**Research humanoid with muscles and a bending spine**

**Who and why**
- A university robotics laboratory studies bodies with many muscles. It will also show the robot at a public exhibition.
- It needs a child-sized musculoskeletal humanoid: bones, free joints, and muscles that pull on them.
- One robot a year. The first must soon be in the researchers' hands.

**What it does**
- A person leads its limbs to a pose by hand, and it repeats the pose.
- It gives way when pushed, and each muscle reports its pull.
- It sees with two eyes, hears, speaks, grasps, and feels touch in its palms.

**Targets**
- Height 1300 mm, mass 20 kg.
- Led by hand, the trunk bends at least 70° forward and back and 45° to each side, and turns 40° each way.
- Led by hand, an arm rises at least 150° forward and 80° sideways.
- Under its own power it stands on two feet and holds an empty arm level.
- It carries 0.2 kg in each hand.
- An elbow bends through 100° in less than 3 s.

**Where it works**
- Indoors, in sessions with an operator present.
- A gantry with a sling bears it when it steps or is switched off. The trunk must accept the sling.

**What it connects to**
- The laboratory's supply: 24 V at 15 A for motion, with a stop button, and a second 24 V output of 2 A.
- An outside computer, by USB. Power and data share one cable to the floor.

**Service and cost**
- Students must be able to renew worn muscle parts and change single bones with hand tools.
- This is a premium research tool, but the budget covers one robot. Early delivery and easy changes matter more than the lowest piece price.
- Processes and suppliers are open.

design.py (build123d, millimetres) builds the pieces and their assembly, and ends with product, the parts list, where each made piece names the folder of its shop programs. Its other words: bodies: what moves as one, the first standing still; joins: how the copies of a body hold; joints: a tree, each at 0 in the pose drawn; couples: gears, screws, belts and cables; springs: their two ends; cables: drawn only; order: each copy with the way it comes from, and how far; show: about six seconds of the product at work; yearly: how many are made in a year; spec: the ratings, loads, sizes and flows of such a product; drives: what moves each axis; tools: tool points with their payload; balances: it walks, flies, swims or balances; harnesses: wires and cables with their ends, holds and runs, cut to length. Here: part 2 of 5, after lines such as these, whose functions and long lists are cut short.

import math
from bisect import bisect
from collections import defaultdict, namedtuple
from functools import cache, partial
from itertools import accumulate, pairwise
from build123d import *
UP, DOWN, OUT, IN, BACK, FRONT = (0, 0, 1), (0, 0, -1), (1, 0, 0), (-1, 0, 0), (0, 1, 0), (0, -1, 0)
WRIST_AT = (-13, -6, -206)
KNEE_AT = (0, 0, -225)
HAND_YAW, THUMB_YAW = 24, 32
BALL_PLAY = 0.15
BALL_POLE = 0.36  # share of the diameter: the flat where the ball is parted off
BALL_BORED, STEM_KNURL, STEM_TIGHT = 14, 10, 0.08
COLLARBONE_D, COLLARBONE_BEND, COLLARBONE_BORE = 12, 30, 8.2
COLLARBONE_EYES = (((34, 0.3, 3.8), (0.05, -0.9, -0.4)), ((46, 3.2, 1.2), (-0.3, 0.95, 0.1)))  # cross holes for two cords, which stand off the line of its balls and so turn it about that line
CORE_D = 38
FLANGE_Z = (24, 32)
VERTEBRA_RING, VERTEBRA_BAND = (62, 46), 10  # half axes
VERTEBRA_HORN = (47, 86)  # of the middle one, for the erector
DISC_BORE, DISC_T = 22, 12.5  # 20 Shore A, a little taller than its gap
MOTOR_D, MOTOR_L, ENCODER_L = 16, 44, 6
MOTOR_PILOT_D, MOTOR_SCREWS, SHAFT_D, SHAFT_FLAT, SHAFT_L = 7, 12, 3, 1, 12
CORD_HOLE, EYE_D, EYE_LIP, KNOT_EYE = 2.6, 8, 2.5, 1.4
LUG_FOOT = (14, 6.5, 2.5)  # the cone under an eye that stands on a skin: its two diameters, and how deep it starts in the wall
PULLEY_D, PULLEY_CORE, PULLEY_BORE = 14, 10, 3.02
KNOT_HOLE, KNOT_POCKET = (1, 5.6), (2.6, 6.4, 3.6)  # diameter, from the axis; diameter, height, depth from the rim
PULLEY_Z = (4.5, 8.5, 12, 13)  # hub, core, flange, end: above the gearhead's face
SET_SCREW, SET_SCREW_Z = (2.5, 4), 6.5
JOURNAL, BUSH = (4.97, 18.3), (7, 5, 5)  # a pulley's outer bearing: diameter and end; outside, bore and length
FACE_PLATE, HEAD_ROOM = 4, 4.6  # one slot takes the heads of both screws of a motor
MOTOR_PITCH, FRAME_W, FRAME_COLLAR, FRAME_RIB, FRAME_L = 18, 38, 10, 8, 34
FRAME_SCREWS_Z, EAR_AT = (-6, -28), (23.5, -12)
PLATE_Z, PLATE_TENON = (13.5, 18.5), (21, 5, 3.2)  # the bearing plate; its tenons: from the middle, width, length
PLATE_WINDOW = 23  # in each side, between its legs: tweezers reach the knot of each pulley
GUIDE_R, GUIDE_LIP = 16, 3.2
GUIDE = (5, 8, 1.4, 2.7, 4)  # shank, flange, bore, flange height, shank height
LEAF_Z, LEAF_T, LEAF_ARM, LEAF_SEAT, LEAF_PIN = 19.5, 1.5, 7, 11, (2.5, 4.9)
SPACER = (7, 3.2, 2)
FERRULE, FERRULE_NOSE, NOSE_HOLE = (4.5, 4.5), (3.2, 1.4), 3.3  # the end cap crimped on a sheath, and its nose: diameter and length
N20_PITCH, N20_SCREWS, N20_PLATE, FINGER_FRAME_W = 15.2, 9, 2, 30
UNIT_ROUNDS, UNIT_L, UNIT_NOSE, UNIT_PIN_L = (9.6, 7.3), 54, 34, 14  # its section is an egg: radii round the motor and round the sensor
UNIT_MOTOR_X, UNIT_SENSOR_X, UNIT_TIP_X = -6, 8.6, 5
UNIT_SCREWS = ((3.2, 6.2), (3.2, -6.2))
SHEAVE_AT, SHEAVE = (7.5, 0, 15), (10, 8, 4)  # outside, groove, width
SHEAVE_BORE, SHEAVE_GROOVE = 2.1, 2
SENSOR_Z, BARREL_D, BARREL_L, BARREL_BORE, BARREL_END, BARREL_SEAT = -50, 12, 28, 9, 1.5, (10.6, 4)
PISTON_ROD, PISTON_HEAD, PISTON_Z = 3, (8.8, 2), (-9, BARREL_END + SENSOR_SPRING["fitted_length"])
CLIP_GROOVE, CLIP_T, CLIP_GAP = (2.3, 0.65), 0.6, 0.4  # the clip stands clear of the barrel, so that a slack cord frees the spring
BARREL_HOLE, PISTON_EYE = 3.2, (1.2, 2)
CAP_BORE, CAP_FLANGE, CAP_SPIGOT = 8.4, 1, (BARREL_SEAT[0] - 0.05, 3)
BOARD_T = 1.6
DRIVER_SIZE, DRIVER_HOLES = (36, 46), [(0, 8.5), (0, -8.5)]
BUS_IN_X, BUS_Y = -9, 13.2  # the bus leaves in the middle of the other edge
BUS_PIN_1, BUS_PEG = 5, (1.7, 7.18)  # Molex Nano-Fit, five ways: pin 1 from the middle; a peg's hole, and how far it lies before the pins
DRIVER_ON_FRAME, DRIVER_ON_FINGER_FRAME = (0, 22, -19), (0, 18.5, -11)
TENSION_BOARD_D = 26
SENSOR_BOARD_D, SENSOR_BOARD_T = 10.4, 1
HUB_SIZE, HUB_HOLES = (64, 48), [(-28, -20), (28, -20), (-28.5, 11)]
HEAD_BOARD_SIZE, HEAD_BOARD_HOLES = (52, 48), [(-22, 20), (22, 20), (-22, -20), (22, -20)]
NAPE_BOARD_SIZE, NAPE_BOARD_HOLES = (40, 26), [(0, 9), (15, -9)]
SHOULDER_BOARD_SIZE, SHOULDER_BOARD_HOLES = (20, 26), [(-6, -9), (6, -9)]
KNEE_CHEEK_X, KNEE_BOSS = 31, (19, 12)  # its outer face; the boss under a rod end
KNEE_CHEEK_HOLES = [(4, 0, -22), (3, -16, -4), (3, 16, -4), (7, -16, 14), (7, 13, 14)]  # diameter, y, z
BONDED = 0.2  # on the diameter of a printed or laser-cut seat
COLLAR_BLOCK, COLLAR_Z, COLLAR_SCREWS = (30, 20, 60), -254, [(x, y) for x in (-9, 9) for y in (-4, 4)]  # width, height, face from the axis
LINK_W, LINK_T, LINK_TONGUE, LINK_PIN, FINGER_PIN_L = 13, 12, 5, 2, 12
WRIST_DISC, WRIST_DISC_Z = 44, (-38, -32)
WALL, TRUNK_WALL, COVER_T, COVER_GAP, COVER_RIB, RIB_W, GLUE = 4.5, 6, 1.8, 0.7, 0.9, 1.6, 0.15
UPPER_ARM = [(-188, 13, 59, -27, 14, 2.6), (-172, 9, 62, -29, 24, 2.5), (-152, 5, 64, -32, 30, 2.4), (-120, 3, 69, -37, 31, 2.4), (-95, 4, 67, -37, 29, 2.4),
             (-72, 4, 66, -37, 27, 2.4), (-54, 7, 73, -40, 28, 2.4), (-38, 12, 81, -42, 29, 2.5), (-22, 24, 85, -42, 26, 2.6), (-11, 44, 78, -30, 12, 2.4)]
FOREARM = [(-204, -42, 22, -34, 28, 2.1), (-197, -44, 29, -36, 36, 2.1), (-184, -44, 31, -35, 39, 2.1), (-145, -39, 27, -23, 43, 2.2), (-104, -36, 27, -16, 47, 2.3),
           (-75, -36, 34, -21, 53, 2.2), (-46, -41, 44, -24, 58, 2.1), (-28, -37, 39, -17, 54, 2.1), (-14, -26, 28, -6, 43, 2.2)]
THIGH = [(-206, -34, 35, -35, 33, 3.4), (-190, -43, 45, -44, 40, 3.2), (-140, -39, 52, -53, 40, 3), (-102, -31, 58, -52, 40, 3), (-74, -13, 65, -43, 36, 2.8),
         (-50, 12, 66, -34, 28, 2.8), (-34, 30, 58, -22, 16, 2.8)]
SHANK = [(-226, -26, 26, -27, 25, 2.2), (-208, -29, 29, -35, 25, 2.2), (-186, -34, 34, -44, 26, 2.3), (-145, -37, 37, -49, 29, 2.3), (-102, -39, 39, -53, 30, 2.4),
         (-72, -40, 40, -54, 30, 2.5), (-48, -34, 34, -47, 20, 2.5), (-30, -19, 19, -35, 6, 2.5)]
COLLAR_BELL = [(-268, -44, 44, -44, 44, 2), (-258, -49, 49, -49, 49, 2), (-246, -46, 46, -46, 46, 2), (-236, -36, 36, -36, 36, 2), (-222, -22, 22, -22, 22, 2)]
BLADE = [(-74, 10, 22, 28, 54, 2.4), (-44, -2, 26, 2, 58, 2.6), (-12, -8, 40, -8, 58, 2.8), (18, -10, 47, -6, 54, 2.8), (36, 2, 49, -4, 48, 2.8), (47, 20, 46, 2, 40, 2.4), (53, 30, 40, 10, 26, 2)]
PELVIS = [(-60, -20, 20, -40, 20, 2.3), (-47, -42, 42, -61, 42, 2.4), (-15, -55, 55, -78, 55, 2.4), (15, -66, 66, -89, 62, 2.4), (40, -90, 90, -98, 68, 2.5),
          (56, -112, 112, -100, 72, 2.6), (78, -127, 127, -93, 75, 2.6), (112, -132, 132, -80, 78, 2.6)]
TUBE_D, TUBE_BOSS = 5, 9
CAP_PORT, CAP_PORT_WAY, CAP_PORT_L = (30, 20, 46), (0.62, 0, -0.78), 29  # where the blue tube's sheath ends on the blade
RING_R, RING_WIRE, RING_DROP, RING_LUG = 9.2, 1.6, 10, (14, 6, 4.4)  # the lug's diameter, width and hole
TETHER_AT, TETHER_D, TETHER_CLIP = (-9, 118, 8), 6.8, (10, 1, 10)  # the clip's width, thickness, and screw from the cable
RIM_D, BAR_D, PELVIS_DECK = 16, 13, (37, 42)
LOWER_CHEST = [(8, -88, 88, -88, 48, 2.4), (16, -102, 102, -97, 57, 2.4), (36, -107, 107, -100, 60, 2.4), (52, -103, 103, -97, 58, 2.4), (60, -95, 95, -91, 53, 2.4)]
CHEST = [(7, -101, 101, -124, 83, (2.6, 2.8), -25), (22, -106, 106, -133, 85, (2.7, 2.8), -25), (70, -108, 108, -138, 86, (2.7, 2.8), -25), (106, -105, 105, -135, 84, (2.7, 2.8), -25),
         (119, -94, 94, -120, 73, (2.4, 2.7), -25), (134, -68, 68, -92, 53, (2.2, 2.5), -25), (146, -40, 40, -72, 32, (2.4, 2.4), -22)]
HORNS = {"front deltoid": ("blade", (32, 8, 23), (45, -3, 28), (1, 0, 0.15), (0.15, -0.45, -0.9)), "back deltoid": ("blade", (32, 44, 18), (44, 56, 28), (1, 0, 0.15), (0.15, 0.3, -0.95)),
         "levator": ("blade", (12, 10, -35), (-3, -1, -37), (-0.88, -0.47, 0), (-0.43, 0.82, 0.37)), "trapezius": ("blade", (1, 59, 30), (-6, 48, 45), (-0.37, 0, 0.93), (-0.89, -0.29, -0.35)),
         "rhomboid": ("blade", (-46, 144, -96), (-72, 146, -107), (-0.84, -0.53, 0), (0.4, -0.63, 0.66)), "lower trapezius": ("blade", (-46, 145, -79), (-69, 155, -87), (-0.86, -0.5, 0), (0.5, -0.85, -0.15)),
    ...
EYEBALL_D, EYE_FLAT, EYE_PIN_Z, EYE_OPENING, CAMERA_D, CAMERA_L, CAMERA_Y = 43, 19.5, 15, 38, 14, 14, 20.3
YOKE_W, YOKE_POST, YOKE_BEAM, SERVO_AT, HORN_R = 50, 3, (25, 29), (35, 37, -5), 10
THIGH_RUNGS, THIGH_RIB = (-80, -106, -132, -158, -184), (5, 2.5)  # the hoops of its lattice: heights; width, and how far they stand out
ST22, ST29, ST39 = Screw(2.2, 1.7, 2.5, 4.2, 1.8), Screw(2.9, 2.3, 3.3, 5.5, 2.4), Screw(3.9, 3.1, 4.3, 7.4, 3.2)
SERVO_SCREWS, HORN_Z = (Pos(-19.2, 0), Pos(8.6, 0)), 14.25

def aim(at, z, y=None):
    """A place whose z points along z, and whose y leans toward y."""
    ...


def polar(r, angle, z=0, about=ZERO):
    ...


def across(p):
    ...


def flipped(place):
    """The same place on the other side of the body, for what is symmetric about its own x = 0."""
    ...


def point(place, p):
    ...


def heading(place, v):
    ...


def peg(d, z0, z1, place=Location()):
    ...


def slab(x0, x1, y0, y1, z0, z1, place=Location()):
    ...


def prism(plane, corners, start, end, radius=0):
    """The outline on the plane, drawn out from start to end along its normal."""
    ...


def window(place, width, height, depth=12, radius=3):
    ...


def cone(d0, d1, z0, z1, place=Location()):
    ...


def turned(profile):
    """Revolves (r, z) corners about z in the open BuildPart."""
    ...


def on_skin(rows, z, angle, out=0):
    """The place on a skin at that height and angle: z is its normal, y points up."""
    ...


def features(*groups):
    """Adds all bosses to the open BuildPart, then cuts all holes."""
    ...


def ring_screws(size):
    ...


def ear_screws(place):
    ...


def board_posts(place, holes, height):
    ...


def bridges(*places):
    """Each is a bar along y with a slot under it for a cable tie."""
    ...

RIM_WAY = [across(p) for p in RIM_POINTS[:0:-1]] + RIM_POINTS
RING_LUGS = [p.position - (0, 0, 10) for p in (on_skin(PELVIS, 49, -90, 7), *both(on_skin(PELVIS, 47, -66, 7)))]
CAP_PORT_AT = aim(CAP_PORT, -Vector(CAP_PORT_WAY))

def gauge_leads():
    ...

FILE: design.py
def make_tether_clip():
    """A P-clip: its screw draws the loop shut on the tether."""
    (width, thick, reach), r = TETHER_CLIP, TETHER_D / 2
    with BuildPart() as clip:
        with BuildSketch(Plane.XY.offset(-width / 2)):
            Circle(r + thick)
            with Locations((0, -r - thick)):
                Rectangle(reach + 5, 2 * thick, align=Align.MIN)
            Circle(r, mode=Mode.SUBTRACT)
        extrude(amount=width)
        add(peg(ST39.free, -10, 10, aim((reach, 0, 0), BACK)), mode=Mode.SUBTRACT)
    return clip.part


def make_tube(outer, bore, length):
    with BuildPart() as tube:
        with BuildSketch():
            Circle(outer / 2)
            Circle(bore / 2, mode=Mode.SUBTRACT)
        extrude(amount=length)
    return tube.part


def bearing_split(size):
    return size.pin + 0.32 * (size.bearing_d - size.pin)


def make_bearing_inner(size):
    return make_tube(bearing_split(size), size.pin, size.bearing_w)


def make_bearing_outer(size):
    return make_tube(size.bearing_d, bearing_split(size) + 0.1, size.bearing_w)


def make_clip():
    with BuildPart() as clip:
        with BuildSketch():
            Circle(3)
            Circle(CLIP_GROOVE[0] / 2, mode=Mode.SUBTRACT)
            Polygon((0, 0), (3, -2.6), (3, 2.6), align=None, mode=Mode.SUBTRACT)
        extrude(amount=CLIP_T)
    return clip.part


def make_gearmotor():
    with BuildPart() as motor:
        r, seam = MOTOR_D / 2, -19
        turned([(0, -MOTOR_L - ENCODER_L), (r - 0.3, -MOTOR_L - ENCODER_L), (r - 0.3, -MOTOR_L), (r, -MOTOR_L), (r, seam - 0.4), (r - 0.4, seam), (r, seam + 0.4), (r, 0),
                (MOTOR_PILOT_D / 2, 0), (MOTOR_PILOT_D / 2, 1), (0, 1)])
        add([peg(SHAFT_D + 0.04, -5, 1), *(peg(2, -3.8, 0, Pos(x, 0)) for x in (-MOTOR_SCREWS / 2, MOTOR_SCREWS / 2))], mode=Mode.SUBTRACT)
    return motor.part


def make_motor_shaft(length=SHAFT_L):
    with BuildPart() as shaft:
        add(peg(SHAFT_D, -4.9, length))
        add(slab(-2, 2, SHAFT_FLAT, 2, 2, length), mode=Mode.SUBTRACT)
    return shaft.part


def make_finger_motor():
    with BuildPart() as motor:
        add(slab(-6, 6, -5, 5, -9, 0))  # gearbox
        with BuildSketch(Plane.XY.offset(-9)):
            Circle(6)
            Rectangle(13, 10, mode=Mode.INTERSECT)
        extrude(amount=-15)
        add([peg(4, 0, 0.8), peg(5, -26, -24), slab(-6, 6, -5, 5, -27, -26), peg(7.6, -32, -27)])  # boss, rear bearing, encoder
        add([peg(SHAFT_D + 0.04, -5, 1), *(peg(1.6, -1.5, 0, Pos(x, 0)) for x in (-N20_SCREWS / 2, N20_SCREWS / 2))], mode=Mode.SUBTRACT)
    return motor.part


def make_servo():
    with BuildPart() as servo:
        add([slab(-16.7, 6.1, -6.1, 6.1, -15.9, 6.8), slab(-21.45, 10.85, -6.1, 6.1, 0, 2.5), peg(11.6, 6.8, 10.8), peg(5.6, 6.8, 10.8, Pos(-6.6, 0))])
        add([peg(4.9, 8.8, 11), *(peg(ST22.free, -1, 3, p) for p in SERVO_SCREWS)], mode=Mode.SUBTRACT)
    return servo.part


def make_servo_horn():
    with BuildPart() as horn:
        add([peg(4.8, 8.9, 12), peg(7.2, 11.3, 15)])
        with BuildSketch(Plane.XY.offset(13.5)):
            SlotCenterToCenter(2 * HORN_R, 4)
            with Locations((HORN_R, 0), (-HORN_R, 0)):
                Circle(0.6, mode=Mode.SUBTRACT)
        extrude(amount=1.5)
    return horn.part


def make_camera():
    with BuildPart() as camera:
        turned([(0, -CAMERA_L), (CAMERA_D / 2, -CAMERA_L), (CAMERA_D / 2, 0), (4, 0.6), (3, -0.4), (0, 0)])
    return camera.part


def make_lamp():
    with BuildPart() as lamp:
        add([peg(5.8, 0, 1), peg(5, 1, 6.1), Solid.make_sphere(2.5, Plane((0, 0, 6.1)), 0, 90), slab(-1.5, 1.5, -0.25, 0.25, -4, 0)])
    return lamp.part


def make_microphone():
    with BuildPart() as microphone:
        add([peg(6, 0, 5), peg(4.4, 5, 5.2)])
    return microphone.part


def make_speaker():
    with BuildPart() as speaker:
        turned([(0, -5), (6.75, -5), (6.75, -3.1), (11, -3.1), (11.7, -1.1), (14, -1.1), (14, 0), (12, 0), (5, -1.8), (0, -0.8)])
    return speaker.part


def make_split_ring():
    with BuildPart() as ring:
        Torus(RING_R, RING_WIRE / 2)
    return ring.part


# ======== Turned and cut pieces ========

def ball_pole(size):
    return size.d / 2 * math.sqrt(1 - BALL_POLE ** 2)


def make_ball(size):
    with BuildPart() as ball:
        Sphere(size.d / 2)
        add(peg(size.d + 2, -ball_pole(size), size.flat), mode=Mode.INTERSECT)
        add(peg(size.stem, size.flat - BALL_BORED, size.flat), mode=Mode.SUBTRACT)
    return ball.part


def stem_profile(size):
    """It keeps its whole section into the ball, and stands on the floor of the bore."""
    r, tip = (size.stem + STEM_TIGHT) / 2, size.flat - BALL_BORED
    return [(0, tip), (r - 0.5, tip), (r, tip + 0.5), (r, size.stem_end - 0.5), (r - 0.5, size.stem_end), (0, size.stem_end)]


def make_stem(size):
    with BuildPart() as stem:
        turned(stem_profile(size))
        add(peg(3, -size.stem, size.stem, aim((0, 0, size.cross), BACK)), mode=Mode.SUBTRACT)  # M3
    return stem.part


def make_ring(size):
    with BuildPart() as ring:
        add(peg(size.ring, 0, size.ring_t))
        chamfer(ring.edges().group_by(Axis.Z)[-1], 0.8)
        Sphere(size.d / 2 + BALL_PLAY, mode=Mode.SUBTRACT)
        with Locations(*(p * Pos(0, 0, size.ring_t) for p in ring_screws(size))):
            CounterBoreHole(ST22.free / 2, 2.35, 2)
    return ring.part


def make_disc():
    return make_tube(CORE_D, DISC_BORE, DISC_T)


def make_spring(spring):
    return make_tube(spring["outer"], spring["outer"] - 2 * spring["wire"], spring["fitted_length"])


def make_pulley(journal=True):
    """The cord's knot lies in a pocket that opens in the hub's rim, so that a cord is renewed with the pulley on its shaft."""
    hub, core, flange, end = PULLEY_Z
    r, c, bore, neck, tip = PULLEY_D / 2, PULLEY_CORE / 2, PULLEY_BORE / 2, JOURNAL[0] / 2, JOURNAL[1]
    top = [(neck, end), (neck, tip - 0.3), (neck - 0.3, tip), (bore, tip)] if journal else [(bore, end)]
    d, height, deep = KNOT_POCKET
    pocket = aim((0, -r, height), BACK)
    with BuildPart() as pulley:
        turned([(bore, hub), (r, hub), (r, core), (c, core), (c, flange), (r, flange), (r, end - 0.3), (r - 0.3, end), *top])
        add([peg(SET_SCREW[0], 0, r + 1, aim((0, 0, SET_SCREW_Z), BACK)), peg(KNOT_HOLE[0], hub, core + 0.5, Pos(0, -KNOT_HOLE[1])),  # M2.5
             peg(d, 0, deep, pocket), cone(d, 0, deep, deep + 0.3 * d, pocket)], mode=Mode.SUBTRACT)
    return pulley.part


def make_finger_pulley():
    return make_pulley(journal=False)


def make_leaf():
    """Four spring arms. A sheath stands on the tip of each, and presses it down with the whole pull of its cord: 220 MPa at the root at the rated pull."""
    with BuildPart() as leaf:
        with BuildSketch():
            for turn in (0, 90):
                SlotCenterToCenter(2 * GUIDE_R, LEAF_ARM, rotation=turn)
            Circle(ST29.free / 2, mode=Mode.SUBTRACT)
            with PolarLocations(GUIDE_R, 4):
                Circle(NOSE_HOLE / 2, mode=Mode.SUBTRACT)
        extrude(amount=LEAF_T)
    return leaf.part


def make_sheave():
    outer, groove, width, bore, gap = (v / 2 for v in (*SHEAVE, SHEAVE_BORE, SHEAVE_GROOVE))
    with BuildPart() as sheave:
        turned([(bore, -width), (outer, -width), (outer, -gap), (groove, -gap), (groove, gap), (outer, gap), (outer, width), (bore, width)])
    return sheave.part


def make_barrel():
    seat, deep = BARREL_SEAT
    with BuildPart() as barrel:
        turned([(BARREL_HOLE / 2, 0), (BARREL_D / 2 - 0.4, 0), (BARREL_D / 2, 0.4), (BARREL_D / 2, BARREL_L), (seat / 2, BARREL_L), (seat / 2, BARREL_L - deep),
                (BARREL_BORE / 2, BARREL_L - deep), (BARREL_BORE / 2, BARREL_END), (BARREL_HOLE / 2, BARREL_END)])
    return barrel.part


def make_sensor_cap():
    r, spigot = CAP_SPIGOT[0] / 2, CAP_SPIGOT[1]
    with BuildPart() as cap:
        turned([(CAP_BORE / 2, -spigot), (r - 0.3, -spigot), (r, 0.3 - spigot), (r, 0), (BARREL_D / 2, 0), (BARREL_D / 2, CAP_FLANGE), (CAP_BORE / 2, CAP_FLANGE)])
    return cap.part


def make_piston():
    (low, head), r, groove = PISTON_Z, PISTON_ROD / 2, CLIP_GROOVE[0] / 2
    under, over = -CLIP_GAP - CLIP_GROOVE[1], -CLIP_GAP
    with BuildPart() as piston:
        turned([(0, low), (r - 0.3, low), (r, low + 0.3), (r, under), (groove, under), (groove, over), (r, over), (r, head),
                (PISTON_HEAD[0] / 2, head), (PISTON_HEAD[0] / 2, head + PISTON_HEAD[1]), (0, head + PISTON_HEAD[1])])
        add(peg(PISTON_EYE[0], -2, 2, aim((0, 0, low + PISTON_EYE[1]), BACK)), mode=Mode.SUBTRACT)  # eye for the tied cord
    return piston.part


def make_pad(width, height, thick, radius):
    with BuildPart() as pad:
        with BuildSketch():
            RectangleRounded(width, height, radius)
        extrude(amount=thick)
    return pad.part


def make_palm_pad():
    with BuildPart() as pad:
        with BuildSketch():
            RectangleRounded(56, 48, 20)
            with Locations((-28, 0), (28, 0)):
                RectangleRounded(36, 18, 2, mode=Mode.SUBTRACT)  # passes the thumb of either hand
        extrude(amount=4)
    return pad.part


def make_finger_pad():
    return make_pad(9, 13, 2, 4)


def make_board(outline, holes, thick=BOARD_T):
    with BuildPart() as board:
        with BuildSketch():
            Rectangle(*outline) if isinstance(outline, tuple) else Circle(outline / 2)
            for hole in holes:
                with Locations(hole):
                    Circle(1.35, mode=Mode.SUBTRACT)
        extrude(amount=thick)
    return board.part


def make_driver_board():
    hole, ahead = BUS_PEG
    with BuildPart() as board:
        add(make_board(DRIVER_SIZE, DRIVER_HOLES))
        with Locations((BUS_IN_X, BUS_Y + ahead), (0, -BUS_Y - ahead)), GridLocations(2 * BUS_PIN_1, 0, 2, 1):
            Hole(hole / 2)
    return board.part


def make_finger_driver():
    return make_driver_board()


def make_tension_board():
    with BuildPart() as board:
        with BuildSketch():
            Circle(TENSION_BOARD_D / 2)
            Circle(1.6, mode=Mode.SUBTRACT)
            with Locations((LEAF_PIN[1], LEAF_PIN[1])):
                Circle(1.35, mode=Mode.SUBTRACT)
            with PolarLocations(0, 4), Locations(*gauge_leads()):
                Circle(0.325, mode=Mode.SUBTRACT)
        extrude(amount=BOARD_T)
    return board.part


def make_sensor_board():
    return make_board(SENSOR_BOARD_D, [], SENSOR_BOARD_T)


def make_nape_board():
    return make_board(NAPE_BOARD_SIZE, NAPE_BOARD_HOLES)


def make_shoulder_board():
    return make_board(SHOULDER_BOARD_SIZE, SHOULDER_BOARD_HOLES)


def make_hub_board():
    return make_board(HUB_SIZE, HUB_HOLES)


def make_head_board():
    return make_board(HEAD_BOARD_SIZE, HEAD_BOARD_HOLES)


# ======== Motor frames and add-on units ========

def motor_places(pitch):
    """Four motors in a square; each one's y, where its shaft has the flat, points away from the middle."""
    return [Location(polar(pitch / math.sqrt(2), 90 * k + 45)) * Rot(0, 0, 90 * k - 45) for k in range(4)]


def motor_seat(place, length):
    screws = [place * Pos(x, 0) for x in (-MOTOR_SCREWS / 2, MOTOR_SCREWS / 2)]
    return [], [peg(MOTOR_D + 0.3, -length, 0, place), peg(MOTOR_PILOT_D + 0.2, -1, FACE_PLATE + 1, place),
                *(peg(2.3, -1, 3, s) for s in screws), prism(Plane(place), [(x * (MOTOR_SCREWS + HEAD_ROOM) / 2, y * HEAD_ROOM / 2) for x, y in ((-1, -1), (1, -1), (1, 1), (-1, 1))], 2, FACE_PLATE + 1, 2)]


def driver_place(at):
    return aim(at, BACK, UP)


def plate_tenons(play=0):
    start, width, length = PLATE_TENON
    return [slab(start - play, FRAME_W, -width / 2 - play, width / 2 + play, FACE_PLATE - length - 2 * play, FACE_PLATE + 1, Rot(0, 0, 90 * k + 45)) for k in range(4)]


def guide_places():
    return [Rot(0, 0, 90 * k) * Pos(GUIDE_R, 0, PLATE_Z[0]) * Rot(180, 0, 0) for k in range(4)]


def make_bearing_plate():
    """It holds the outer bearing of each pulley and the guide that its cord turns up in. Tenons in the frame's corners take what is left of the cords' twist."""
    under, top = PLATE_Z
    pin, pin_at = LEAF_PIN
    with BuildPart() as plate:
        with BuildSketch(Plane.XY.offset(FACE_PLATE)) as outline:
            RectangleRounded(FRAME_W, FRAME_W, 7)
        extrude(amount=top - FACE_PLATE)
        add([tenon & Solid.extrude(outline.sketch.face(), (0, 0, -FACE_PLATE)) for tenon in plate_tenons()])
        add([*(peg(PULLEY_D + 1.2, 0, under, p) for p in motor_places(MOTOR_PITCH)), *(slab(-FRAME_W, FRAME_W, -PLATE_WINDOW / 2, PLATE_WINDOW / 2, 0, under, Rot(0, 0, a)) for a in (0, 90))], mode=Mode.SUBTRACT)
        add([peg(GUIDE[1] + 0.4, under - top, 0, p) for p in guide_places()])
        add([peg(LEAF_SEAT, top, LEAF_Z), peg(pin, top, LEAF_Z + LEAF_T, Pos(-pin_at, -pin_at)),  # two pins clock the leaf, and the longer one the board too
             peg(pin, top, LEAF_Z + LEAF_T + SPACER[2] + BOARD_T, Pos(pin_at, pin_at))])
        add([peg(ST29.free, 0, LEAF_Z + 1), *(peg(BUSH[0] + BONDED, under - 1, top + 1, p) for p in motor_places(MOTOR_PITCH)),
             *(peg(GUIDE[0] + BONDED, under - top - 1, 1, p) for p in guide_places())], mode=Mode.SUBTRACT)
    return plate.part


def make_motor_frame(ears=False):
    half = FRAME_W / 2
    with BuildPart() as frame:
        with BuildSketch(Plane.XY.offset(-FRAME_COLLAR)):
            RectangleRounded(FRAME_W, FRAME_W, 7)
        extrude(amount=FRAME_COLLAR + FACE_PLATE)
        add([slab(-FRAME_RIB / 2, FRAME_RIB / 2, -half, half, -FRAME_L, 0), peg(9, 0, PLATE_Z[0])])
        add(plate_tenons(0.1), mode=Mode.SUBTRACT)
        if ears:
            add(prism(Plane.XZ, [(x, EAR_AT[1] + z) for x, z in ((-27, -5), (27, -5), (27, 8), (-27, 8))], half - 3, half, 3))
            mounts = [peg(ST29.free, -1, 4, s) for s in ear_screws(Location())]
        else:
            mounts = [peg(ST29.pilot, -7.5, 1, aim((0, -half, z), FRONT)) for z in FRAME_SCREWS_Z]
        features(*(motor_seat(p, FRAME_L + 1) for p in motor_places(MOTOR_PITCH)), board_posts(driver_place(DRIVER_ON_FRAME), DRIVER_HOLES, 4),
                 ([], [*mounts, peg(ST29.pilot, FACE_PLATE, PLATE_Z[0] + 1)]))
    return frame.part


def make_trunk_frame():
    return make_motor_frame(ears=True)


def finger_motor_places():
    return [Pos(x * N20_PITCH / 2, y * N20_PITCH / 2) * Rot(0, 0, 90 - 90 * y) for x, y in ((1, 1), (-1, 1), (-1, -1), (1, -1))]


def make_finger_frame():
    with BuildPart() as frame:
        with BuildSketch():
            RectangleRounded(FINGER_FRAME_W, FINGER_FRAME_W, 3)
        extrude(amount=N20_PLATE)
        add([slab(-1.2, 1.2, -15, 15, -FRAME_L, 0), slab(-4, 4, -FRAME_W / 2, -12.9, -FRAME_L, N20_PLATE), slab(-4, 4, 12.9, 15.5, -26, N20_PLATE)])
        holes = [hole for p in finger_motor_places() for hole in (peg(4.3, -1, 3, p), peg(1.8, -1, 3, p * Pos(N20_SCREWS / 2, 0)), peg(1.8, -1, 3, p * Pos(-N20_SCREWS / 2, 0)))]
        mounts = [peg(ST29.pilot, -7.5, 1, aim((0, -FRAME_W / 2, z), FRONT)) for z in FRAME_SCREWS_Z]
        features(board_posts(driver_place(DRIVER_ON_FINGER_FRAME), DRIVER_HOLES, 4), ([], holes + mounts))
    return frame.part


UNIT_MOTOR = Pos(UNIT_MOTOR_X, 0) * Rot(0, 0, 90)
UNIT_SENSOR = Pos(UNIT_SENSOR_X, 0, SENSOR_Z)
UNIT_TIE = aim((UNIT_SENSOR_X + UNIT_ROUNDS[1], 0, -38), OUT)
UNIT_ENDS = (UNIT_SENSOR_X, 0, SENSOR_Z + PISTON_Z[0] - 0.1), (UNIT_TIP_X, 0, UNIT_NOSE)  # where the tied and the wound cord leave

def egg(z, share=1, x=0):
    """A unit's section at that height, drawn in toward x by a share."""
    (big, small), reach = (r * share for r in UNIT_ROUNDS), (UNIT_SENSOR_X - UNIT_MOTOR_X) * share
    back, lean = Vector(x + (UNIT_MOTOR_X - x) * share, 0, z), math.degrees(math.acos((big - small) / reach))
    round_back, round_front = ([centre + polar(r, a) for a in angles] for centre, r, angles in ((back, big, (lean, 180, -lean)), (back + (reach, 0, 0), small, (-lean, 0, lean))))
    return Wire([Edge.make_three_point_arc(*round_back), Edge.make_line(round_back[-1], round_front[0]), Edge.make_three_point_arc(*round_front), Edge.make_line(round_front[-1], round_back[0])])


def make_unit_case():
    with BuildPart() as case:
        extrude(Face(egg(-UNIT_L)), amount=UNIT_L + FACE_PLATE, dir=UP)
        sensor = [peg(BARREL_D + 0.2, 0, UNIT_L + 1, UNIT_SENSOR), peg(7, -UNIT_L, 1, UNIT_SENSOR), slab(0, 5, -2.5, 2.5, SENSOR_Z, 0), window(UNIT_TIE * Pos(0, 29), 7, 14, 6, 2)]
        vents = [prism(Plane.XZ, [(x - 1, z), (x + 1, z), (x + 1, z + 7), (x - 1, z + 7)], -UNIT_L, UNIT_L) for x in (-9, -3) for z in (-48, -36)]
        dimples = [peg(2, -UNIT_L, UNIT_L, aim((x, 0, z), BACK)) for x in (-9, -3) for z in (-22, -16, -10)]
        features(motor_seat(UNIT_MOTOR, UNIT_L + 1), bridges(UNIT_TIE), ([], sensor + vents + dimples + [peg(ST22.pilot, -5, FACE_PLATE + 1, Pos(*p)) for p in UNIT_SCREWS]))
    return case.part


def make_unit_nose():
    shoulder, pin = 15, aim(SHEAVE_AT, BACK)
    with BuildPart() as nose:
        extrude(Face(egg(FACE_PLATE)), amount=shoulder, dir=UP)
        add(Solid.make_loft([egg(FACE_PLATE + shoulder), egg(UNIT_NOSE - 3, 0.5, UNIT_TIP_X + 3)], ruled=True))
        add(peg(7, UNIT_NOSE - 4, UNIT_NOSE, Pos(UNIT_TIP_X, 0)))
        room = [peg(PULLEY_D + 2, 0, PLATE_Z[0], UNIT_MOTOR), peg(BUSH[0] + BONDED, 0, UNIT_NOSE, UNIT_MOTOR), slab(1, 13.5, -2.3, 2.3, 0, 21), slab(-6, 4, 0, 6.5, 8.6, 12),
                prism(Plane.XZ, [(8, 20), (13, 20), (UNIT_TIP_X + 1.5, UNIT_NOSE - 4), (UNIT_TIP_X - 1.5, UNIT_NOSE - 4)], -1.3, 1.3), peg(CORD_HOLE, UNIT_NOSE - 5, UNIT_NOSE, Pos(UNIT_TIP_X, 0))]
        windows = [slab(6.6, 13, -UNIT_L, UNIT_L, 6, 12.5), peg(LINK_PIN, -UNIT_L, UNIT_L, pin)]
        screws = [hole for p in UNIT_SCREWS for hole in (peg(ST22.free, 0, 7, Pos(*p)), peg(4.6, 6, UNIT_NOSE, Pos(*p)), slab(-2.3, 2.3, -2, 2, 6, UNIT_NOSE, Pos(p[0], 1.32 * p[1])))]
        add(room + windows + screws, mode=Mode.SUBTRACT)
        top = SENSOR_Z + BARREL_L + CAP_FLANGE
        add([peg(BARREL_D - 0.3, top, FACE_PLATE + 1, Pos(UNIT_SENSOR_X, 0)) & slab(5.5, 11.5, y, y + 3, top, FACE_PLATE + 1) for y in (-6.8, 3.8)])  # two legs hold the sensor down
    return nose.part


# ======== Tendons ========
# From the leaf to its first eye it lies in a coiled steel sheath, lined with PTFE, with a brass ferrule crimped on each end, which the cord's pull keeps in its seat. Each eye that it runs through has a PTFE liner.
# A liner is flared with a hot cone into each open mouth, so that it cannot work out. Behind a ferrule or a guide its flange is shut in.

Eye = namedtuple("Eye", "bone at along deep link role foot")


def eye(bone, x, y, z, along=UP, deep=8, link=None, role="run", foot=None):
    return Eye(bone, Vector(x, y, z), Vector(along).normalized(), deep, link or bone, role, foot and Vector(foot))


def eye_between(bone, start, end, role="run", foot=None):
    way = Vector(end) - start
    return eye(bone, *(way / 2 + start), way, way.length, role=role, foot=foot)


def knotted(path):
    return [*path[:-1], path[-1]._replace(role="knot")]


def sheathed(path):
    """The sheath ends in the first eye, which must point the way that the cord goes; a tube may lead it there."""
    k = int(path[0].role == "tube")
    return knotted([*path[:k], path[k]._replace(role="sheath"), *path[k + 1:]])


def on_ring(lug, angle):
    """A knot on one of the split rings that hang from the pelvis."""
    return eye("pelvis", *point(aim(lug - (0, 0, RING_DROP), FRONT), polar(RING_R + 1.4, angle)), deep=0)


def on_cheek(side, hole):
    """A knot in one of the holes of the knee's outer (1) or inner (-1) cheek."""
    return eye("thigh", *Vector(KNEE_AT) + (side * (KNEE_CHEEK_X + 1), *KNEE_CHEEK_HOLES[hole][1:]), deep=0)


def lug(bone, rows, z, angle, out=2.5, along=UP):
    """An eye that stands on a bone's skin."""
    return eye(bone, *on_skin(rows, z, angle, out).position, along, foot=on_skin(rows, z, angle, -LUG_FOOT[2]).position)


def port(bone, rows, z, angle, rise=0):
    """An eye through a bone's wall."""
    place = on_skin(rows, z, angle, -WALL / 2)
    return eye(bone, *place.position, heading(place, UP) + Vector(0, 0, rise), 11)


def rim(share, out):
    """An eye beside the rim of the pelvis, a share of the way from front to back."""
    path, along = Edge.make_spline(RIM_WAY), (1 + share) / 2
    return eye("pelvis", *(path @ along + (path % along).cross(Vector(UP)).normalized() * out), deep=12)


def other_side(e):
    return e._replace(at=across(e.at), along=across(e.along), foot=e.foot and across(e.foot))


def rib(k, angle):
    """An eye in the ring of a vertebra."""
    a, b = (half - VERTEBRA_BAND / 2 for half in VERTEBRA_RING)
    return eye(f"vertebra {k}", a * math.cos(math.radians(angle)), b * math.sin(math.radians(angle)), sum(FLANGE_Z) / 2, deep=10)


def up_the_neck(*spots):
    bones = (("neck", "neck bone 1"), ("upper neck", "neck bone 2"), ("head", "head"))
    return [eye(bone, *spot, sum(FLANGE_Z) / 2, link=link) for spot, (bone, link) in zip(spots, bones) if spot]


def cuff_eye(angle, start, role="run"):
    """It leads from `start` in the forearm to a mouth at that angle round the wrist."""
    return eye_between("forearm", start, polar(24, angle + HAND_YAW, -204, WRIST_AT), role)


def over_the_wrist(cuff, start, disc):
    """The cords cross the wrist askew by 60 degrees, so that they still turn the hand at 45."""
    return [cuff_eye(cuff, start), eye("hand", *polar(18.5, disc, sum(WRIST_DISC_Z) / 2), deep=6)]


def horn(name):
    return eye(HORNS[name][0], *HORNS[name][2], HORNS[name][3], 0, role="sheave")


def collar_eye(angle, offset=0):
    return eye("shank", *(polar(COLLAR_BLOCK[2] - 7.5, angle, COLLAR_Z) + polar(offset, angle + 90)), deep=COLLAR_BLOCK[1] + 1)


TUBE_PORT = eye("chest", 64, -84, 124, (0, -0.5, 1), 20, role="tube")

# name: motor frame, slot, the joint that it turns, its way
TENDONS = {
    "abdominal": ("pelvis middle", 2, "spine 5", [eye("pelvis", 33, -90, 104), port("chest", CHEST, 9, -42, -1.8)]),
    # Each of the five balls is crossed by another set of cords, so that all fifteen axes are set apart.
    "front oblique": ("pelvis middle", (1, 3), "spine 1", [eye("pelvis", 14, -80, 104), rib(1, -150)]),
    "erector": ("pelvis wing", 2, "spine 5", [rim(0.91, -9.5), eye("vertebra 2", *VERTEBRA_HORN, sum(FLANGE_Z) / 2, deep=10), lug("chest", CHEST, 14, 71, 23)]),
    "back oblique": ("pelvis wing", 0, "spine 2", [rim(0.96, -9.5), rib(1, 45), rib(2, -45)]),
    "multifidus": ("pelvis wing", 3, "spine 3", [rim(0.66, -9.5), rib(3, 68)]),
    "psoas": ("pelvis wing", 1, "spine 3", [eye("pelvis", 82, -58, 100), rib(2, -75), rib(3, -135)]),
    "long oblique": ("lower chest", 1, "spine 4", [eye("lower chest", 62, -74, 11, DOWN), other_side(eye("pelvis", 88, -56, 102, (-0.6, 0, 1)))]),
    "quadratus": ("lower chest", 2, "spine 4", [eye("lower chest", 80, 24, 11, DOWN), rim(0.83, 9.5)]),
    "front intercostal": ("lower chest", 3, "spine 5", [eye("lower chest", 50, -78, 57), eye("chest", -28, -36, 28)]),
    "back intercostal": ("lower chest", 0, "spine 5", [eye("lower chest", 71, 32, 57), eye("chest", 66, 32, 28)]),
    # The neck's cords wind round it, so that each turns its three balls the same way.
    "sternomastoid": ("chest front", 1, "neck 3", [eye("chest", 27, -26, 143), *up_the_neck((8, -24.5), (-7, -21.5), (-24, -20))]),
    "scalene": ("chest side", 3, "neck 3", [eye("chest", 44, -6, 139, deep=12), *up_the_neck((35, 7), (23.5, 22.5), (12, 25))]),
    "splenius": ("chest back", 3, "neck 3", [eye("chest", 20, 26, 143), *up_the_neck((28, 18), None, (39, -3))]),
    "serratus": ("chest side", 1, "blade", [port("chest", CHEST, 16, -11, 0.6), lug("blade", BLADE, -19, -92, 4, along=(0.35, -0.1, 0.95))]),
    "pectoralis": ("chest front", 0, "shoulder", [port("chest", CHEST, 111, -33, -0.3), lug("upper arm", UPPER_ARM, -63, -86, 4, along=(-0.85, -0.25, 0.45))]),
    "latissimus": ("chest side", 2, "shoulder", [port("chest", CHEST, 16, 32, 0.3), lug("upper arm", UPPER_ARM, -18, 86, 3.5, along=(0.8, -0.15, 0.55))]),
    "subclavius": ("chest front", 2, "collar", [eye("chest", 68, -51, 129, (0, -0.15, 1), 12), eye("collar", *COLLARBONE_EYES[0][0], COLLARBONE_EYES[0][1], COLLARBONE_D)]),
    # These seven go round a sheave and come back, which nearly doubles their pull. The trapezius comes back to the collarbone, and turns it against the subclavius.
    "levator": ("chest side", 0, "blade", [port("chest", CHEST, 115, 20, -0.3), horn("levator"), port("chest", CHEST, 116, 14, -0.3)]),
    "trapezius": ("chest back", 0, "blade", [eye("chest", 37, 27, 138, (0.45, 0, 0.9), 13), horn("trapezius"), eye("collar", *COLLARBONE_EYES[1][0], COLLARBONE_EYES[1][1], COLLARBONE_D)]),
    "rhomboid": ("chest back", 1, "blade", [port("chest", CHEST, 87, 35), horn("rhomboid"), lug("chest", CHEST, 72, 35, 4.5, along=(-0.5, 0.65, -0.55))]),
    "lower trapezius": ("chest back", 2, "blade", [port("chest", CHEST, 52, 35, -0.3), horn("lower trapezius"), port("chest", CHEST, 25, 39, 0.3)]),
    "middle deltoid": ("chest front", 3, "shoulder", [TUBE_PORT, eye_between("blade", CAP_PORT, point(CAP_PORT_AT, (0, 0, -CAP_PORT_L))), horn("middle deltoid"), eye("blade", 41, 32, 26, (1, 0, -0.75), 16)]),
    "front deltoid": ("upper arm", 3, "shoulder", [port("upper arm", UPPER_ARM, -55, -130, 1.5), horn("front deltoid"), lug("upper arm", UPPER_ARM, -76, -112, 4, along=(-0.1, 0.1, 1))]),
    "back deltoid": ("upper arm", 1, "shoulder", [port("upper arm", UPPER_ARM, -72, 120, 1.5), horn("back deltoid"), lug("upper arm", UPPER_ARM, -88, 124, 4)]),
    # The biceps is knotted inside the forearm's sloping front, as far from the pin as its port is, so that it keeps its lever until the elbow is shut.
    "biceps": ("upper arm", 2, "elbow", [port("upper arm", UPPER_ARM, -163, -92, -1), eye("forearm", -2, -14, -41, (0, -0.5, 1))]),
    "triceps": ("upper arm", 0, "elbow", [port("upper arm", UPPER_ARM, -166, 92, -1), lug("forearm", FOREARM, -30, 98)]),
    "wrist 1": ("forearm", 0, "wrist", over_the_wrist(22, (9, 19, -195), 82)), "wrist 2": ("forearm", 3, "wrist", over_the_wrist(158, (-36, -6, -194), 98)),
    "wrist 3": ("forearm", 2, "wrist", over_the_wrist(202, (-28, -20, -194), 262)), "wrist 4": ("forearm", 1, "wrist", over_the_wrist(338, (19, -3, -195), 278)),
    "hip rotator in": ("thigh", 1, "hip", [port("thigh", THIGH, -97, 200, 1), lug("pelvis", PELVIS, -50, 72, 4, along=(-0.35, 0.75, 0.55))]),
    "hip rotator out": ("thigh", 3, "hip", [eye_between("thigh", (-23, 18, -106), (-38, 21, -96), foot=(-25, 18, -105)), on_ring(RING_LUGS[1], -90)]),
    "outer hamstring": ("thigh", 0, "knee", [port("thigh", THIGH, -168, 42, -1), lug("shank", SHANK, -74, 52)]),
    "inner hamstring": ("thigh", 2, "knee", [port("thigh", THIGH, -168, 134, -1), lug("shank", SHANK, -74, 128)]),
    # The two cords at the sides turn the foot out, and the two of the toe turn it in.
    "peroneus": ("shank", 2, "ankle", [port("shank", SHANK, -207, 8, -1.5), collar_eye(0, 9), eye("foot", 36, -43, 55, deep=12)]),
    "tibialis": ("shank", 0, "ankle", [port("shank", SHANK, -204, 188, -1.5), collar_eye(180, 9), eye("foot", -36, 22, 48, deep=12)]),
    "toe extensor": ("shank", 1, "toe", [port("shank", SHANK, -204, -112, -1.5), collar_eye(-90, -9), eye("foot", 21, -58, 72, (0, 1, 0.45)), eye("toe", 0, -106, 56, (0, 1, 0.4))]),
    "toe flexor": ("shank", 3, "toe", [port("shank", SHANK, -204, -82, -1.5), collar_eye(-90, -2), eye("foot", 22, -38, 66, deep=16), eye("foot", 8, -74, 4, deep=0), eye("toe", 8, -118, 11, BACK)]),
}
TENDONS = {name: (*rest, sheathed(path)) for name, (*rest, path) in TENDONS.items()}
# Index, middle, little, thumb. Each cord leaves its pulley square, and turns down over a ceramic guide on a post of the forearm
FINGER_TENDONS = [[cuff_eye(angle, post, "guide"), eye("hand", x, y, -41.5, deep=20)]
                  for angle, post, x, y in ((255, (-11, -23, -185), -3, -11), (75, (-10, 30, -186), 3, 11), (105, (-32, 13, -185), -3, 11), (285, (1, -20, -185), 3, -11))]

# Add-on units: bone, the joint that it turns, way of the wound cord after its first eye, and for each side that first eye, the knot of the tied cord, its colour, its nose, a point behind that on its axis and the angle that it faces
# Each is tied to the bone that carries its driver, so it stays there as it winds. Six of each leg wind their cord round a sheave and back, which nearly doubles their pull
UNITS = {
    "hip flexor": ("thigh", "hip", [],
                   {1: (rim(0.33, 9.5), on_cheek(-1, 1), "Clear", (-35, -56, -68), (-59, -41, -156), -13), -1: (rim(0.33, 9.5), on_cheek(1, 1), "Dark", (66, -64, -96), (60, -55, -184), -129)}),
    "adductor": ("thigh", "hip", [],
                 {1: (on_ring(RING_LUGS[0], -70), on_cheek(-1, 1), "White", (-78, -52, -72), (-77, -25, -160), 172),
                  -1: (on_ring(RING_LUGS[0], -70), lug("thigh", THIGH, -184, -120, 5), "Dark", (-52, -83, -56), (-28, -59, -144), -124)}),
    "abductor": ("thigh", "hip", [lug("thigh", THIGH, -58, -40, 3.5)],
                 {1: (horn("abductor"), lug("thigh", THIGH, -184, -6, 5), "Dark", (87, -28, -40), (76, -10, -128), -20), -1: (horn("abductor"), lug("thigh", THIGH, -184, -6, 5), "Dark", (79, 3, -66), (66, 3, -170), 4)}),
    "gluteus": ("thigh", "hip", [lug("thigh", THIGH, -76, 122, 3.5)], dict.fromkeys((1, -1), (horn("gluteus"), on_cheek(-1, 2), "Tan", (-8, 60, -105), (-46, 42, -193), 100))),
    "outer quadriceps": ("shank", "knee", [lug("shank", SHANK, -32, -125, 3)],
                         {1: (horn("outer quadriceps"), lug("shank", COLLAR_BELL, -256, -56, 3), "Tan", (15, -70, -69), (0, -64, -157), -79),
                          -1: (horn("outer quadriceps"), lug("shank", COLLAR_BELL, -256, -56, 3), "Tan", (10, -71, -74), (24, -74, -162), -121)}),
    "inner quadriceps": ("shank", "knee", [lug("shank", SHANK, -32, -55, 3)],
                         {1: (horn("inner quadriceps"), lug("shank", COLLAR_BELL, -256, -124, 3), "Tan", (-20, -71, -63), (-36, -64, -151), -81),
                          -1: (horn("inner quadriceps"), lug("shank", COLLAR_BELL, -256, -124, 3), "Tan", (-26, -70, -71), (-10, -65, -159), -122)}),
    "outer calf": ("shank", "ankle", [collar_eye(90, -11), horn("outer heel"), collar_eye(90, -4.5)],
                   {side: (horn("outer calf"), lug("shank", COLLAR_BELL, -256, 52, 3), "Tan", (27, 42, -110), (38, 43, -198), 90 * side - 220) for side in (1, -1)}),
    "inner calf": ("shank", "ankle", [collar_eye(90, 11), horn("inner heel"), collar_eye(90, 4.5)],
                   {side: (horn("inner calf"), lug("shank", COLLAR_BELL, -256, 128, 3), "Tan", (-27, 42, -106), (-41, 42, -194), 220 - 90 * side) for side in (1, -1)}),
}


def all_paths():
    return [t[3] for t in TENDONS.values()] + FINGER_TENDONS + [knotted(way) for _, _, back, sides in UNITS.values() for first, tail, *_ in sides.values() for way in ([tail], [first, *back])]


def places_of_eyes(bone):
    return [aim(e.at, e.along) for path in all_paths() for e in path if e.bone == bone and e.deep]


# Braided sleeves: tendon and the eye that the sleeved stretch leads to; for each side its colour, its diameter, and the bare cord left at its two ends
RED, BLUE, YELLOW, SOOT, TUBE = "#d8262c rubber", "#1f4596 rubber", "#bfa014 rubber", "black rubber", "#1557c8 plastic"
SLEEVES = {
    ("abdominal", 1): {1: (BLUE, 14, 6, 16), -1: (BLUE, 14, 6, 10)}, ("long oblique", 1): {1: (BLUE, 16, 12, 14), -1: (BLUE, 14, 50, 14)},
    ("quadratus", 1): {1: (RED, 16, 8, 10), -1: (SOOT, 14, 8, 10)}, ("erector", 1): {1: (RED, 14, 12, 12), -1: (BLUE, 14, 12, 12)}, ("erector", 2): {1: (RED, 16, 10, 16), -1: (BLUE, 14, 10, 16)},
    ("multifidus", 1): {1: (BLUE, 8, 12, 14), -1: (BLUE, 8, 12, 14)}, ("psoas", 1): {1: (BLUE, 14, 12, 14), -1: (SOOT, 14, 12, 14)},
    ("back oblique", 2): {1: (SOOT, 10, 14, 14), -1: (SOOT, 10, 14, 14)}, ("psoas", 2): {1: (SOOT, 10, 14, 14), -1: (RED, 10, 14, 14)},
    ("pectoralis", 1): {1: (BLUE, 9, 16, 16), -1: (SOOT, 11, 16, 16)}, ("serratus", 1): {1: (SOOT, 11, 14, 22), -1: (SOOT, 11, 14, 22)}, ("latissimus", 1): {1: (SOOT, 10, 10, 26), -1: (SOOT, 10, 10, 26)},
    ("middle deltoid", 1): {1: (TUBE, TUBE_D, 0, 0), -1: (TUBE, TUBE_D, 0, 0)}, ("middle deltoid", 2): {1: (BLUE, 11, 12, 12)},
    ("front deltoid", 2): {1: (BLUE, 10, 8, 44), -1: (RED, 10, 8, 44)}, ("back deltoid", 2): {1: (BLUE, 10, 54, 10)},
    ("biceps", 1): {1: (BLUE, 9, 4, 5), -1: (RED, 10, 4, 5)},
    ("adductor", 0): {1: (BLUE, 14, 6, 10)}, ("hip flexor", 0): {-1: (BLUE, 13, 4, 60)}, ("abductor", 0): {-1: (BLUE, 10, 6, 30)}, ("gluteus", 0): {1: (YELLOW, 16, 6, 70), -1: (YELLOW, 16, 6, 70)},
    ("hip rotator in", 1): {1: (YELLOW, 12, 14, 14), -1: (YELLOW, 12, 14, 14)},
    ("outer quadriceps", 0): {1: (YELLOW, 8, 1, 12), -1: (YELLOW, 8, 1, 12)}, ("inner quadriceps", 0): {1: (YELLOW, 8, 1, 12), -1: (YELLOW, 8, 1, 12)},
    ("outer calf", 2): {1: (YELLOW, 8, 3, 10), -1: (BLUE, 8, 3, 10)}, ("inner calf", 2): {1: (YELLOW, 8, 3, 10), -1: (YELLOW, 8, 3, 10)}, ("peroneus", 2): {-1: (BLUE, 12, 5, 5)},
    **{(name, 1): {1: (SOOT, 9, 5, 4), -1: (SOOT, 9, 5, 4)} for name in ("peroneus", "tibialis", "toe extensor")}}

# The way that each flat sleeve faces, if not away from the spine
FLAT_SLEEVES = dict.fromkeys(("abdominal", "long oblique", "quadratus", "erector", "multifidus", "psoas", "back oblique")) | {"biceps": FRONT}

# How each sheath is laid, in the bone of its motor: the straight from the leaf to the first corner, further corners, and the straight into the eye
SHEATHS = {
    "abdominal": (7, 7), "front oblique": (10, 10), "erector": (7, 7), "back oblique": (6, 15), "multifidus": (14, 6), "psoas": (43, (72, 37, 72), 10),
    "long oblique": (15, 3), "quadratus": (21, (77, -57, 47), 10), "front intercostal": (12, 14), "back intercostal": (37, (70, -60, 14), (92, 1, 28), 8), "sternomastoid": (9, 9),
    "scalene": (3, 3), "splenius": (6, 6), "serratus": (26, (69, -30, 104), 13), "pectoralis": (13, 5), "latissimus": (34, (80, 16, 103), 12),
    "subclavius": (9, (41, -55, 119), (49, -41, 109), 12), "levator": (6, (64, -17, 112), 7), "trapezius": (7, 10), "rhomboid": (19, 7), "lower trapezius": (35, 5), "middle deltoid": (13, 10),
    "front deltoid": (44, (27, -24, -140), 4), "back deltoid": (23, (35, 24, -139), 4), "biceps": (2, 5), "triceps": (5, 4), "wrist 1": (5, (14, 32, -178), 4),
    "wrist 2": (8, (-26, -1, -142), 2), "wrist 3": (5, (-14, -6, -142), 3), "wrist 4": (3, (21, 16, -142), 5), "hip rotator in": (2, (-10, 3, -243), 4),
    "hip rotator out": (27, (19, 29, -165), 4), "outer hamstring": (27, 11), "inner hamstring": (20, 12), "peroneus": (6, 5), "tibialis": (4, 3), "toe extensor": (13, 9),
    "toe flexor": (3, 4)}

# Where a cord is led round what is in its way: tendon, the eye that it is led to (and the side, if they differ): corners of the curve
LEADS = {
    ("abdominal", 1): [("pelvis", 67, -99, 235)], ("long oblique", 1): [("lower chest", -52, -49, -77)],
    ("middle deltoid", 1): [("chest", 68, -115, 175), ("chest", 78, -64, 271), ("blade", -3, 24, 90)],
    ("middle deltoid", 1, 1): [("chest", 68, -115, 175), ("chest", 74, -64, 250), ("blade", -3, 24, 90)],
    ("toe flexor", 3): [("foot", 9, -40, 17), ("foot", 8, -48, 13)],
    ("index", 2): [("hand", -4, -8, -78), ("hand", -4, -10, -80)],
}

# Bridges for cable ties: bone, and a place with y along the wires
LEVEL = Rot(0, 0, 90)
TIES = {"sacrum": ("pelvis", aim((0, 111, 112), BACK)), "haunch": ("pelvis", on_skin(PELVIS, 38, 40) * LEVEL), "groin": ("pelvis", on_skin(PELVIS, 34, -8) * LEVEL), "hip": ("thigh", on_skin(THIGH, -68, 38)),
        "above knee": ("thigh", on_skin(THIGH, -184, 22, THIGH_RIB[1])), "below knee": ("shank", on_skin(SHANK, -64, 36)),
        "loin": ("pelvis", aim(rim(0.72, 0).at, rim(0.72, 1).at - rim(0.72, 0).at, UP) * Rot(20, 0, 0) * Pos(0, 0, RIM_D / 2)), "rib": ("lower chest", on_skin(LOWER_CHEST, 51, 51)),
        "midriff": ("lower chest", aim((22, -76, LOWER_CHEST[0][0]), DOWN, OUT)), "rib side": ("lower chest", on_skin(LOWER_CHEST, 58, -20, 1)),
        "lower back": ("chest", on_skin(CHEST, 40, 90)), "upper back": ("chest", on_skin(CHEST, 84, 90)),
        "blade": ("chest", on_skin(CHEST, 92, 46)), "flank": ("chest", on_skin(CHEST, 30, 46)), "nape": ("chest", on_skin(CHEST, 141, 64)), "skull": ("head", aim((4, 34, 54), OUT, (0, 0.6, 0.8))),
        "temple": ("eye yoke", aim((YOKE_W, SERVO_AT[1], SERVO_AT[2] - 2.5), OUT, BACK)),
        "inner arm": ("upper arm", on_skin(UPPER_ARM, -142, 180)), "above elbow": ("upper arm", on_skin(UPPER_ARM, -152, 132)), "below elbow": ("forearm", on_skin(FOREARM, -40, 146))}


def tie_bridges(bone, central=False):
    spots = [place for name, place in TIES.values() if name == bone]
    return bridges(*spots, *(flipped(p) for p in spots if central and abs(p.position.X) > 1))


# The socket of each add-on unit on the left leg's boards
UNIT_SOCKETS = {"adductor": 3, "hip flexor": 1, "abductor": 2, "gluteus": 4, "outer quadriceps": 1, "inner quadriceps": 3, "outer calf": 2, "inner calf": 4}

# How the fitter leads each run of wires: its name, the stretch between two holds (and the side, if they differ): free length, points
WAYS = {
    ("hip bus", 0): [90, ("pelvis", 33, 108, 38), ("pelvis", 45, 98, 36)], ("hip bus", 1): [79, ("pelvis", 85, 17, 31)],
    ("hip bus", 2, -1): [173, ("pelvis", 118, -50, 27), ("pelvis", 138, -47, 10), ("thigh", 67, 13, -46)],
    ("hip bus", 2, 1): [191, ("pelvis", 119, -50, 26), ("pelvis", 141, -43, 6), ("thigh", 70, -10, -30)],
    ("hip bus", 3, 1): [115, ("thigh", 70, 12, -81), ("thigh", 63, -5, -72), ("thigh", 44, -7, -66), ("thigh", 26, -1, -67), ("thigh", 11, 9, -77)],
    ("hip bus", 3, -1): [115, ("thigh", 68, 17, -77), ("thigh", 59, -6, -64), ("thigh", 49, -7, -62), ("thigh", 20, 3, -70), ("thigh", 8, 12, -83)],
    ("thigh bus", 0, 1): [110, ("thigh", 5, 21, -162), ("thigh", 11, 28, -151), ("thigh", 22, 38, -114), ("thigh", 36, 43, -91)],
    ("thigh bus", 0, -1): [110, ("thigh", 18, 23, -163), ("thigh", 20, 33, -153), ("thigh", 27, 42, -101), ("thigh", 36, 43, -90)], ("knee bus", 0, 1): [46],
    ("knee bus", 0, -1): [35], ("knee bus", 1): [120, ("shank", 67, 5, -15)], ("knee bus", 2, 1): [60, ("shank", 52, 6, -86)], ("knee bus", 2, -1): [51],
    ("shank bus", 0, 1): [115, ("shank", 41, 17, -187), ("shank", 28, 25, -183), ("shank", 13, 19, -183), ("shank", 6, 12, -191), ("shank", -10, 9, -191)],
    ("shank bus", 0, -1): [85, ("shank", 40, 11, -194), ("shank", 19, 27, -187)],
    ("adductor", 0, 1): [205, ("thigh", -77, 2, -93), ("thigh", -44, 36, -90), ("thigh", 5, 27, -86)], ("hip flexor", 0, 1): [220, ("thigh", -31, -70, -94), ("thigh", -6, -24, -89), ("thigh", 13, 28, -92)],
    ("abductor", 0, 1): [90, ("thigh", 65, 1, -87)], ("gluteus", 0, 1): [135, ("thigh", -7, 57, -134), ("thigh", 22, 48, -102)],
    ("outer quadriceps", 0, 1): [115, ("shank", 10, -51, -135), ("shank", 28, -38, -166)], ("inner quadriceps", 0, 1): [150, ("shank", -17, -53, -132), ("shank", 8, -38, -171)],
    ("outer calf", 0): [60, ("shank", 29, 30, -173)], ("inner calf", 0): [95, ("shank", 8, 32, -174)],
    ("adductor", 0, -1): [190, ("thigh", -27, -60, -84), ("thigh", 10, -32, -91), ("thigh", 23, 11, -87)], ("hip flexor", 0, -1): [215, ("thigh", 72, -52, -119), ("thigh", 44, -14, -98), ("thigh", 19, 32, -102)],
    ("abductor", 0, -1): [53, ("thigh", 67, 17, -123), ("thigh", 64, 21, -112), ("thigh", 60, 28, -103)], ("gluteus", 0, -1): [155, ("thigh", -30, 52, -117), ("thigh", 19, 42, -103)],
    ("outer quadriceps", 0, -1): [90, ("shank", 40, -48, -154)], ("inner quadriceps", 0, -1): [120, ("shank", 2, -70, -126), ("shank", 7, -54, -136), ("shank", 26, -39, -167)],
    ("gyro", 0, 1): [135, ("head", -38, 73, 88), ("head", -57, 42, 63)], ("shoulder sensor", 0, -1): [175, ("head", 104, 4, 14), ("head", 136, 10, -10), ("head", 134, 14, -48)],
    ("back bus", 0, 1): [100, ("chest", 13, 102, 146), ("chest", 25, 108, 135), ("chest", 33, 106, 120), ("chest", 37, 94, 104)],
    ("back bus", 0, -1): [98, ("chest", 12, 102, 147), ("chest", 20, 109, 135), ("chest", 25, 105, 116), ("chest", 23, 88, 98)],
    ("flank bus", 0): [120, ("chest", 36, 68, 18), ("chest", 58, 57, 21), ("chest", 73, 42, 21), ("chest", 86, 0, 18)],
    ("breast bus", 0, 1): [124, ("chest", 81, -31, 102), ("chest", 56, -66, 103), ("chest", 28, -88, 101)],
    ("breast bus", 0, -1): [128, ("chest", 86, -16, 100), ("chest", 75, -49, 101), ("chest", 48, -83, 100)],
    ("arm bus", 0): [105, ("chest", 34, 95, 149), ("chest", 51, 89, 143), ("chest", 74, 74, 123)], ("arm bus", 1): [65],
    ("arm bus", 2): [378, ("chest", 106, 80, -48), ("chest", 109, 82, -114), ("upper arm", -44, 95, -255), ("upper arm", -12, 49, -209)],
    ("arm bus", 3, 1): [106, ("upper arm", -1, 8, -130), ("upper arm", 10, 25, -128), ("upper arm", 22, 20, -131), ("upper arm", 41, 16, -142), ("upper arm", 53, 10, -142)],
    ("arm bus", 3, -1): [122, ("upper arm", -1, 8, -130), ("upper arm", 10, 25, -128), ("upper arm", 22, 20, -132), ("upper arm", 34, 17, -141), ("upper arm", 43, 9, -145), ("upper arm", 55, -5, -143)],
    ("elbow bus", 0): [140, ("upper arm", 44, 10, -62), ("upper arm", 32, 16, -62), ("upper arm", 25, 19, -74), ("upper arm", 33, 18, -100), ("upper arm", 14, 24, -128)],
    ("elbow bus", 1): [135, ("upper arm", -29, 37, -190)],
    ("elbow bus", 2, 1): [115, ("forearm", -39, 45, -59), ("forearm", -19, 38, -65), ("forearm", -5, 32, -35), ("forearm", 11, 22, -22)],
    ("elbow bus", 2, -1): [112, ("forearm", -38, 44, -59), ("forearm", -18, 39, -63), ("forearm", -1, 35, -34), ("forearm", 13, 25, -22)],
    ("forearm bus", 0, 1): [39], ("forearm bus", 0, -1): [33], ("palm pad", 0, 1): [19], ("palm pad", 0, -1): [45],
    ("palm pad", 1): [95, ("forearm", 7, -20, -221), ("forearm", -10, -32, -228), ("forearm", -33, -30, -240)],
    ("wing bus", 0, -1): [135, ("pelvis", 18, 112, 52), ("pelvis", 32, 101, 66), ("pelvis", 52, 65, 83)],
    ("waist bus", 0, 1): [104, ("pelvis", -51, -52, 98), ("pelvis", -55, -54, 130), ("pelvis", -56, -60, 152)], ("waist bus", 1, 1): [108, ("pelvis", -25, -76, 122), ("pelvis", 20, -76, 122)],
    ("waist bus", 2, 1): [104, ("pelvis", 52, -60, 152), ("pelvis", 54, -54, 130), ("pelvis", 51, -52, 98)],
    ("belly bus", 0, 1): [92, ("pelvis", 59, 42, 93), ("pelvis", 90, 32, 106)], ("belly bus", 1, 1): [196, ("pelvis", 102, -45, 132), ("pelvis", 100, -90, 118), ("pelvis", 78, -110, 88)],
    ("belly bus", 2, 1): [78, ("pelvis", 22, -82, 60)],
    ("loin bus", 0, 1): [152, ("pelvis", 21, 117, 43), ("pelvis", 50, 112, 47), ("pelvis", 88, 78, 62)],
    ("loin bus", 1, 1): [244, ("pelvis", 118, 74, 138), ("pelvis", 134, 100, 180), ("lower chest", 114, 98, 2), ("lower chest", 72, 68, 24)],
    ("loin bus", 2, 1): [44, ("lower chest", 54, 46, 68)],
    ("rib bus", 0, -1): [175, ("lower chest", -65, -74, 63), ("lower chest", -63, -86, 61), ("lower chest", -58, -97, 51), ("lower chest", -47, -104, 36), ("lower chest", -18, -99, 10)],
    ("rib bus", 1, -1): [182, ("lower chest", 60, -82, -6), ("lower chest", 100, -76, 2), ("lower chest", 118, -66, 30)], ("rib bus", 2, -1): [68, ("lower chest", 76, -58, 72), ("lower chest", 52, -58, 65)],
    ("spine power", 0, 1): [75, ("pelvis", 18, 125, 67)], ("spine logic", 0, 1): [70, ("pelvis", 11, 121, 78)], ("spine usb", 0, 1): [50],
    ("spine", 0, 1): [380, ("pelvis", 30, 150, 150), ("pelvis", 50, 215, 175), ("pelvis", 50, 220, 235), ("chest", 25, 150, -10)], ("spine", 1, 1): [47],
    ("spine power in", 0, 1): [95, ("chest", -1, 93, 114), ("chest", -8, 92, 139), ("chest", -20, 88, 155)],
    ("spine logic in", 0, 1): [105, ("chest", -6, 95, 94), ("chest", -10, 97, 107), ("chest", -14, 93, 134), ("chest", -22, 77, 156), ("chest", -26, 69, 159)],
    ("spine usb in", 0, 1): [108, ("chest", 6, 95, 94), ("chest", 8, 97, 105), ("chest", 4, 91, 130), ("chest", 7, 71, 155)], ("tether power", 0, 1): [39],
    ("tether logic", 0, 1): [38], ("tether usb", 0, 1): [39], ("tether", 0, 1): [75], ("tether power in", 0, 1): [65, ("pelvis", -16, 124, 39)],
    ("tether logic in", 0, 1): [85, ("pelvis", -11, 123, 35), ("pelvis", -23, 120, 63)], ("tether usb in", 0, 1): [95, ("pelvis", -1, 126, 55)],
    ("neck bus", 0, 1): [245, ("chest", 29, -100, 40), ("chest", 30, -103, 53), ("chest", 30, -98, 87), ("chest", 32, -56, 137), ("chest", 34, -40, 149), ("chest", 36, -19, 153), ("chest", 35, 9, 152)],
    ("neck bus", 1, 1): [200, ("chest", 37, 56, 160), ("chest", 23, 82, 208)], ("neck bus", 2, 1): [70, ("head", 4, 70, 70)],
    ("eye servo", 0, -1): [130, ("head", 48, 8, 79), ("head", 28, 59, 128)], ("eye servo", 0, 1): [129, ("head", 28, 58, 127), ("head", 21, 72, 129)],
    ("tilt servo", 0, 1): [87, ("head", -28, 71, 109), ("head", -13, 81, 118)], ("temple lamp", 0, -1): [121, ("head", 39, 25, 111), ("head", 33, 60, 116)],
    ("temple lamp", 0, 1): [116, ("head", 63, 1, 87), ("head", 36, 67, 107)], ("crest lamp", 0, 1): [166, ("head", 17, 19, 133), ("head", 29, 60, 108)],
    ("microphone", 0): [96], ("camera", 0): [54, ("eye yoke", 37, 8, 0), ("eye yoke", 46, 18, -3), ("eye yoke", 54, 26, -7)],
    ("camera", 1): [68, ("head", 54, 10, 80), ("head", 44, 26, 76)], ("camera", 2): [212, ("head", 38, 58, 0), ("chest", 62, 76, 196)],
    ("camera", 3): [76, ("chest", 39, 28, 146)], ("speaker", 0, 1): [148, ("head", -7, 10, 45), ("head", -25, 41, 58), ("head", -31, 64, 79)],
}


# ======== Spine, pelvis and chest ========

def oval(half_axes, z0, z1):
    return Solid.extrude(Face(Wire.make_ellipse(*half_axes, Plane((0, 0, z0)))), (0, 0, z1 - z0))
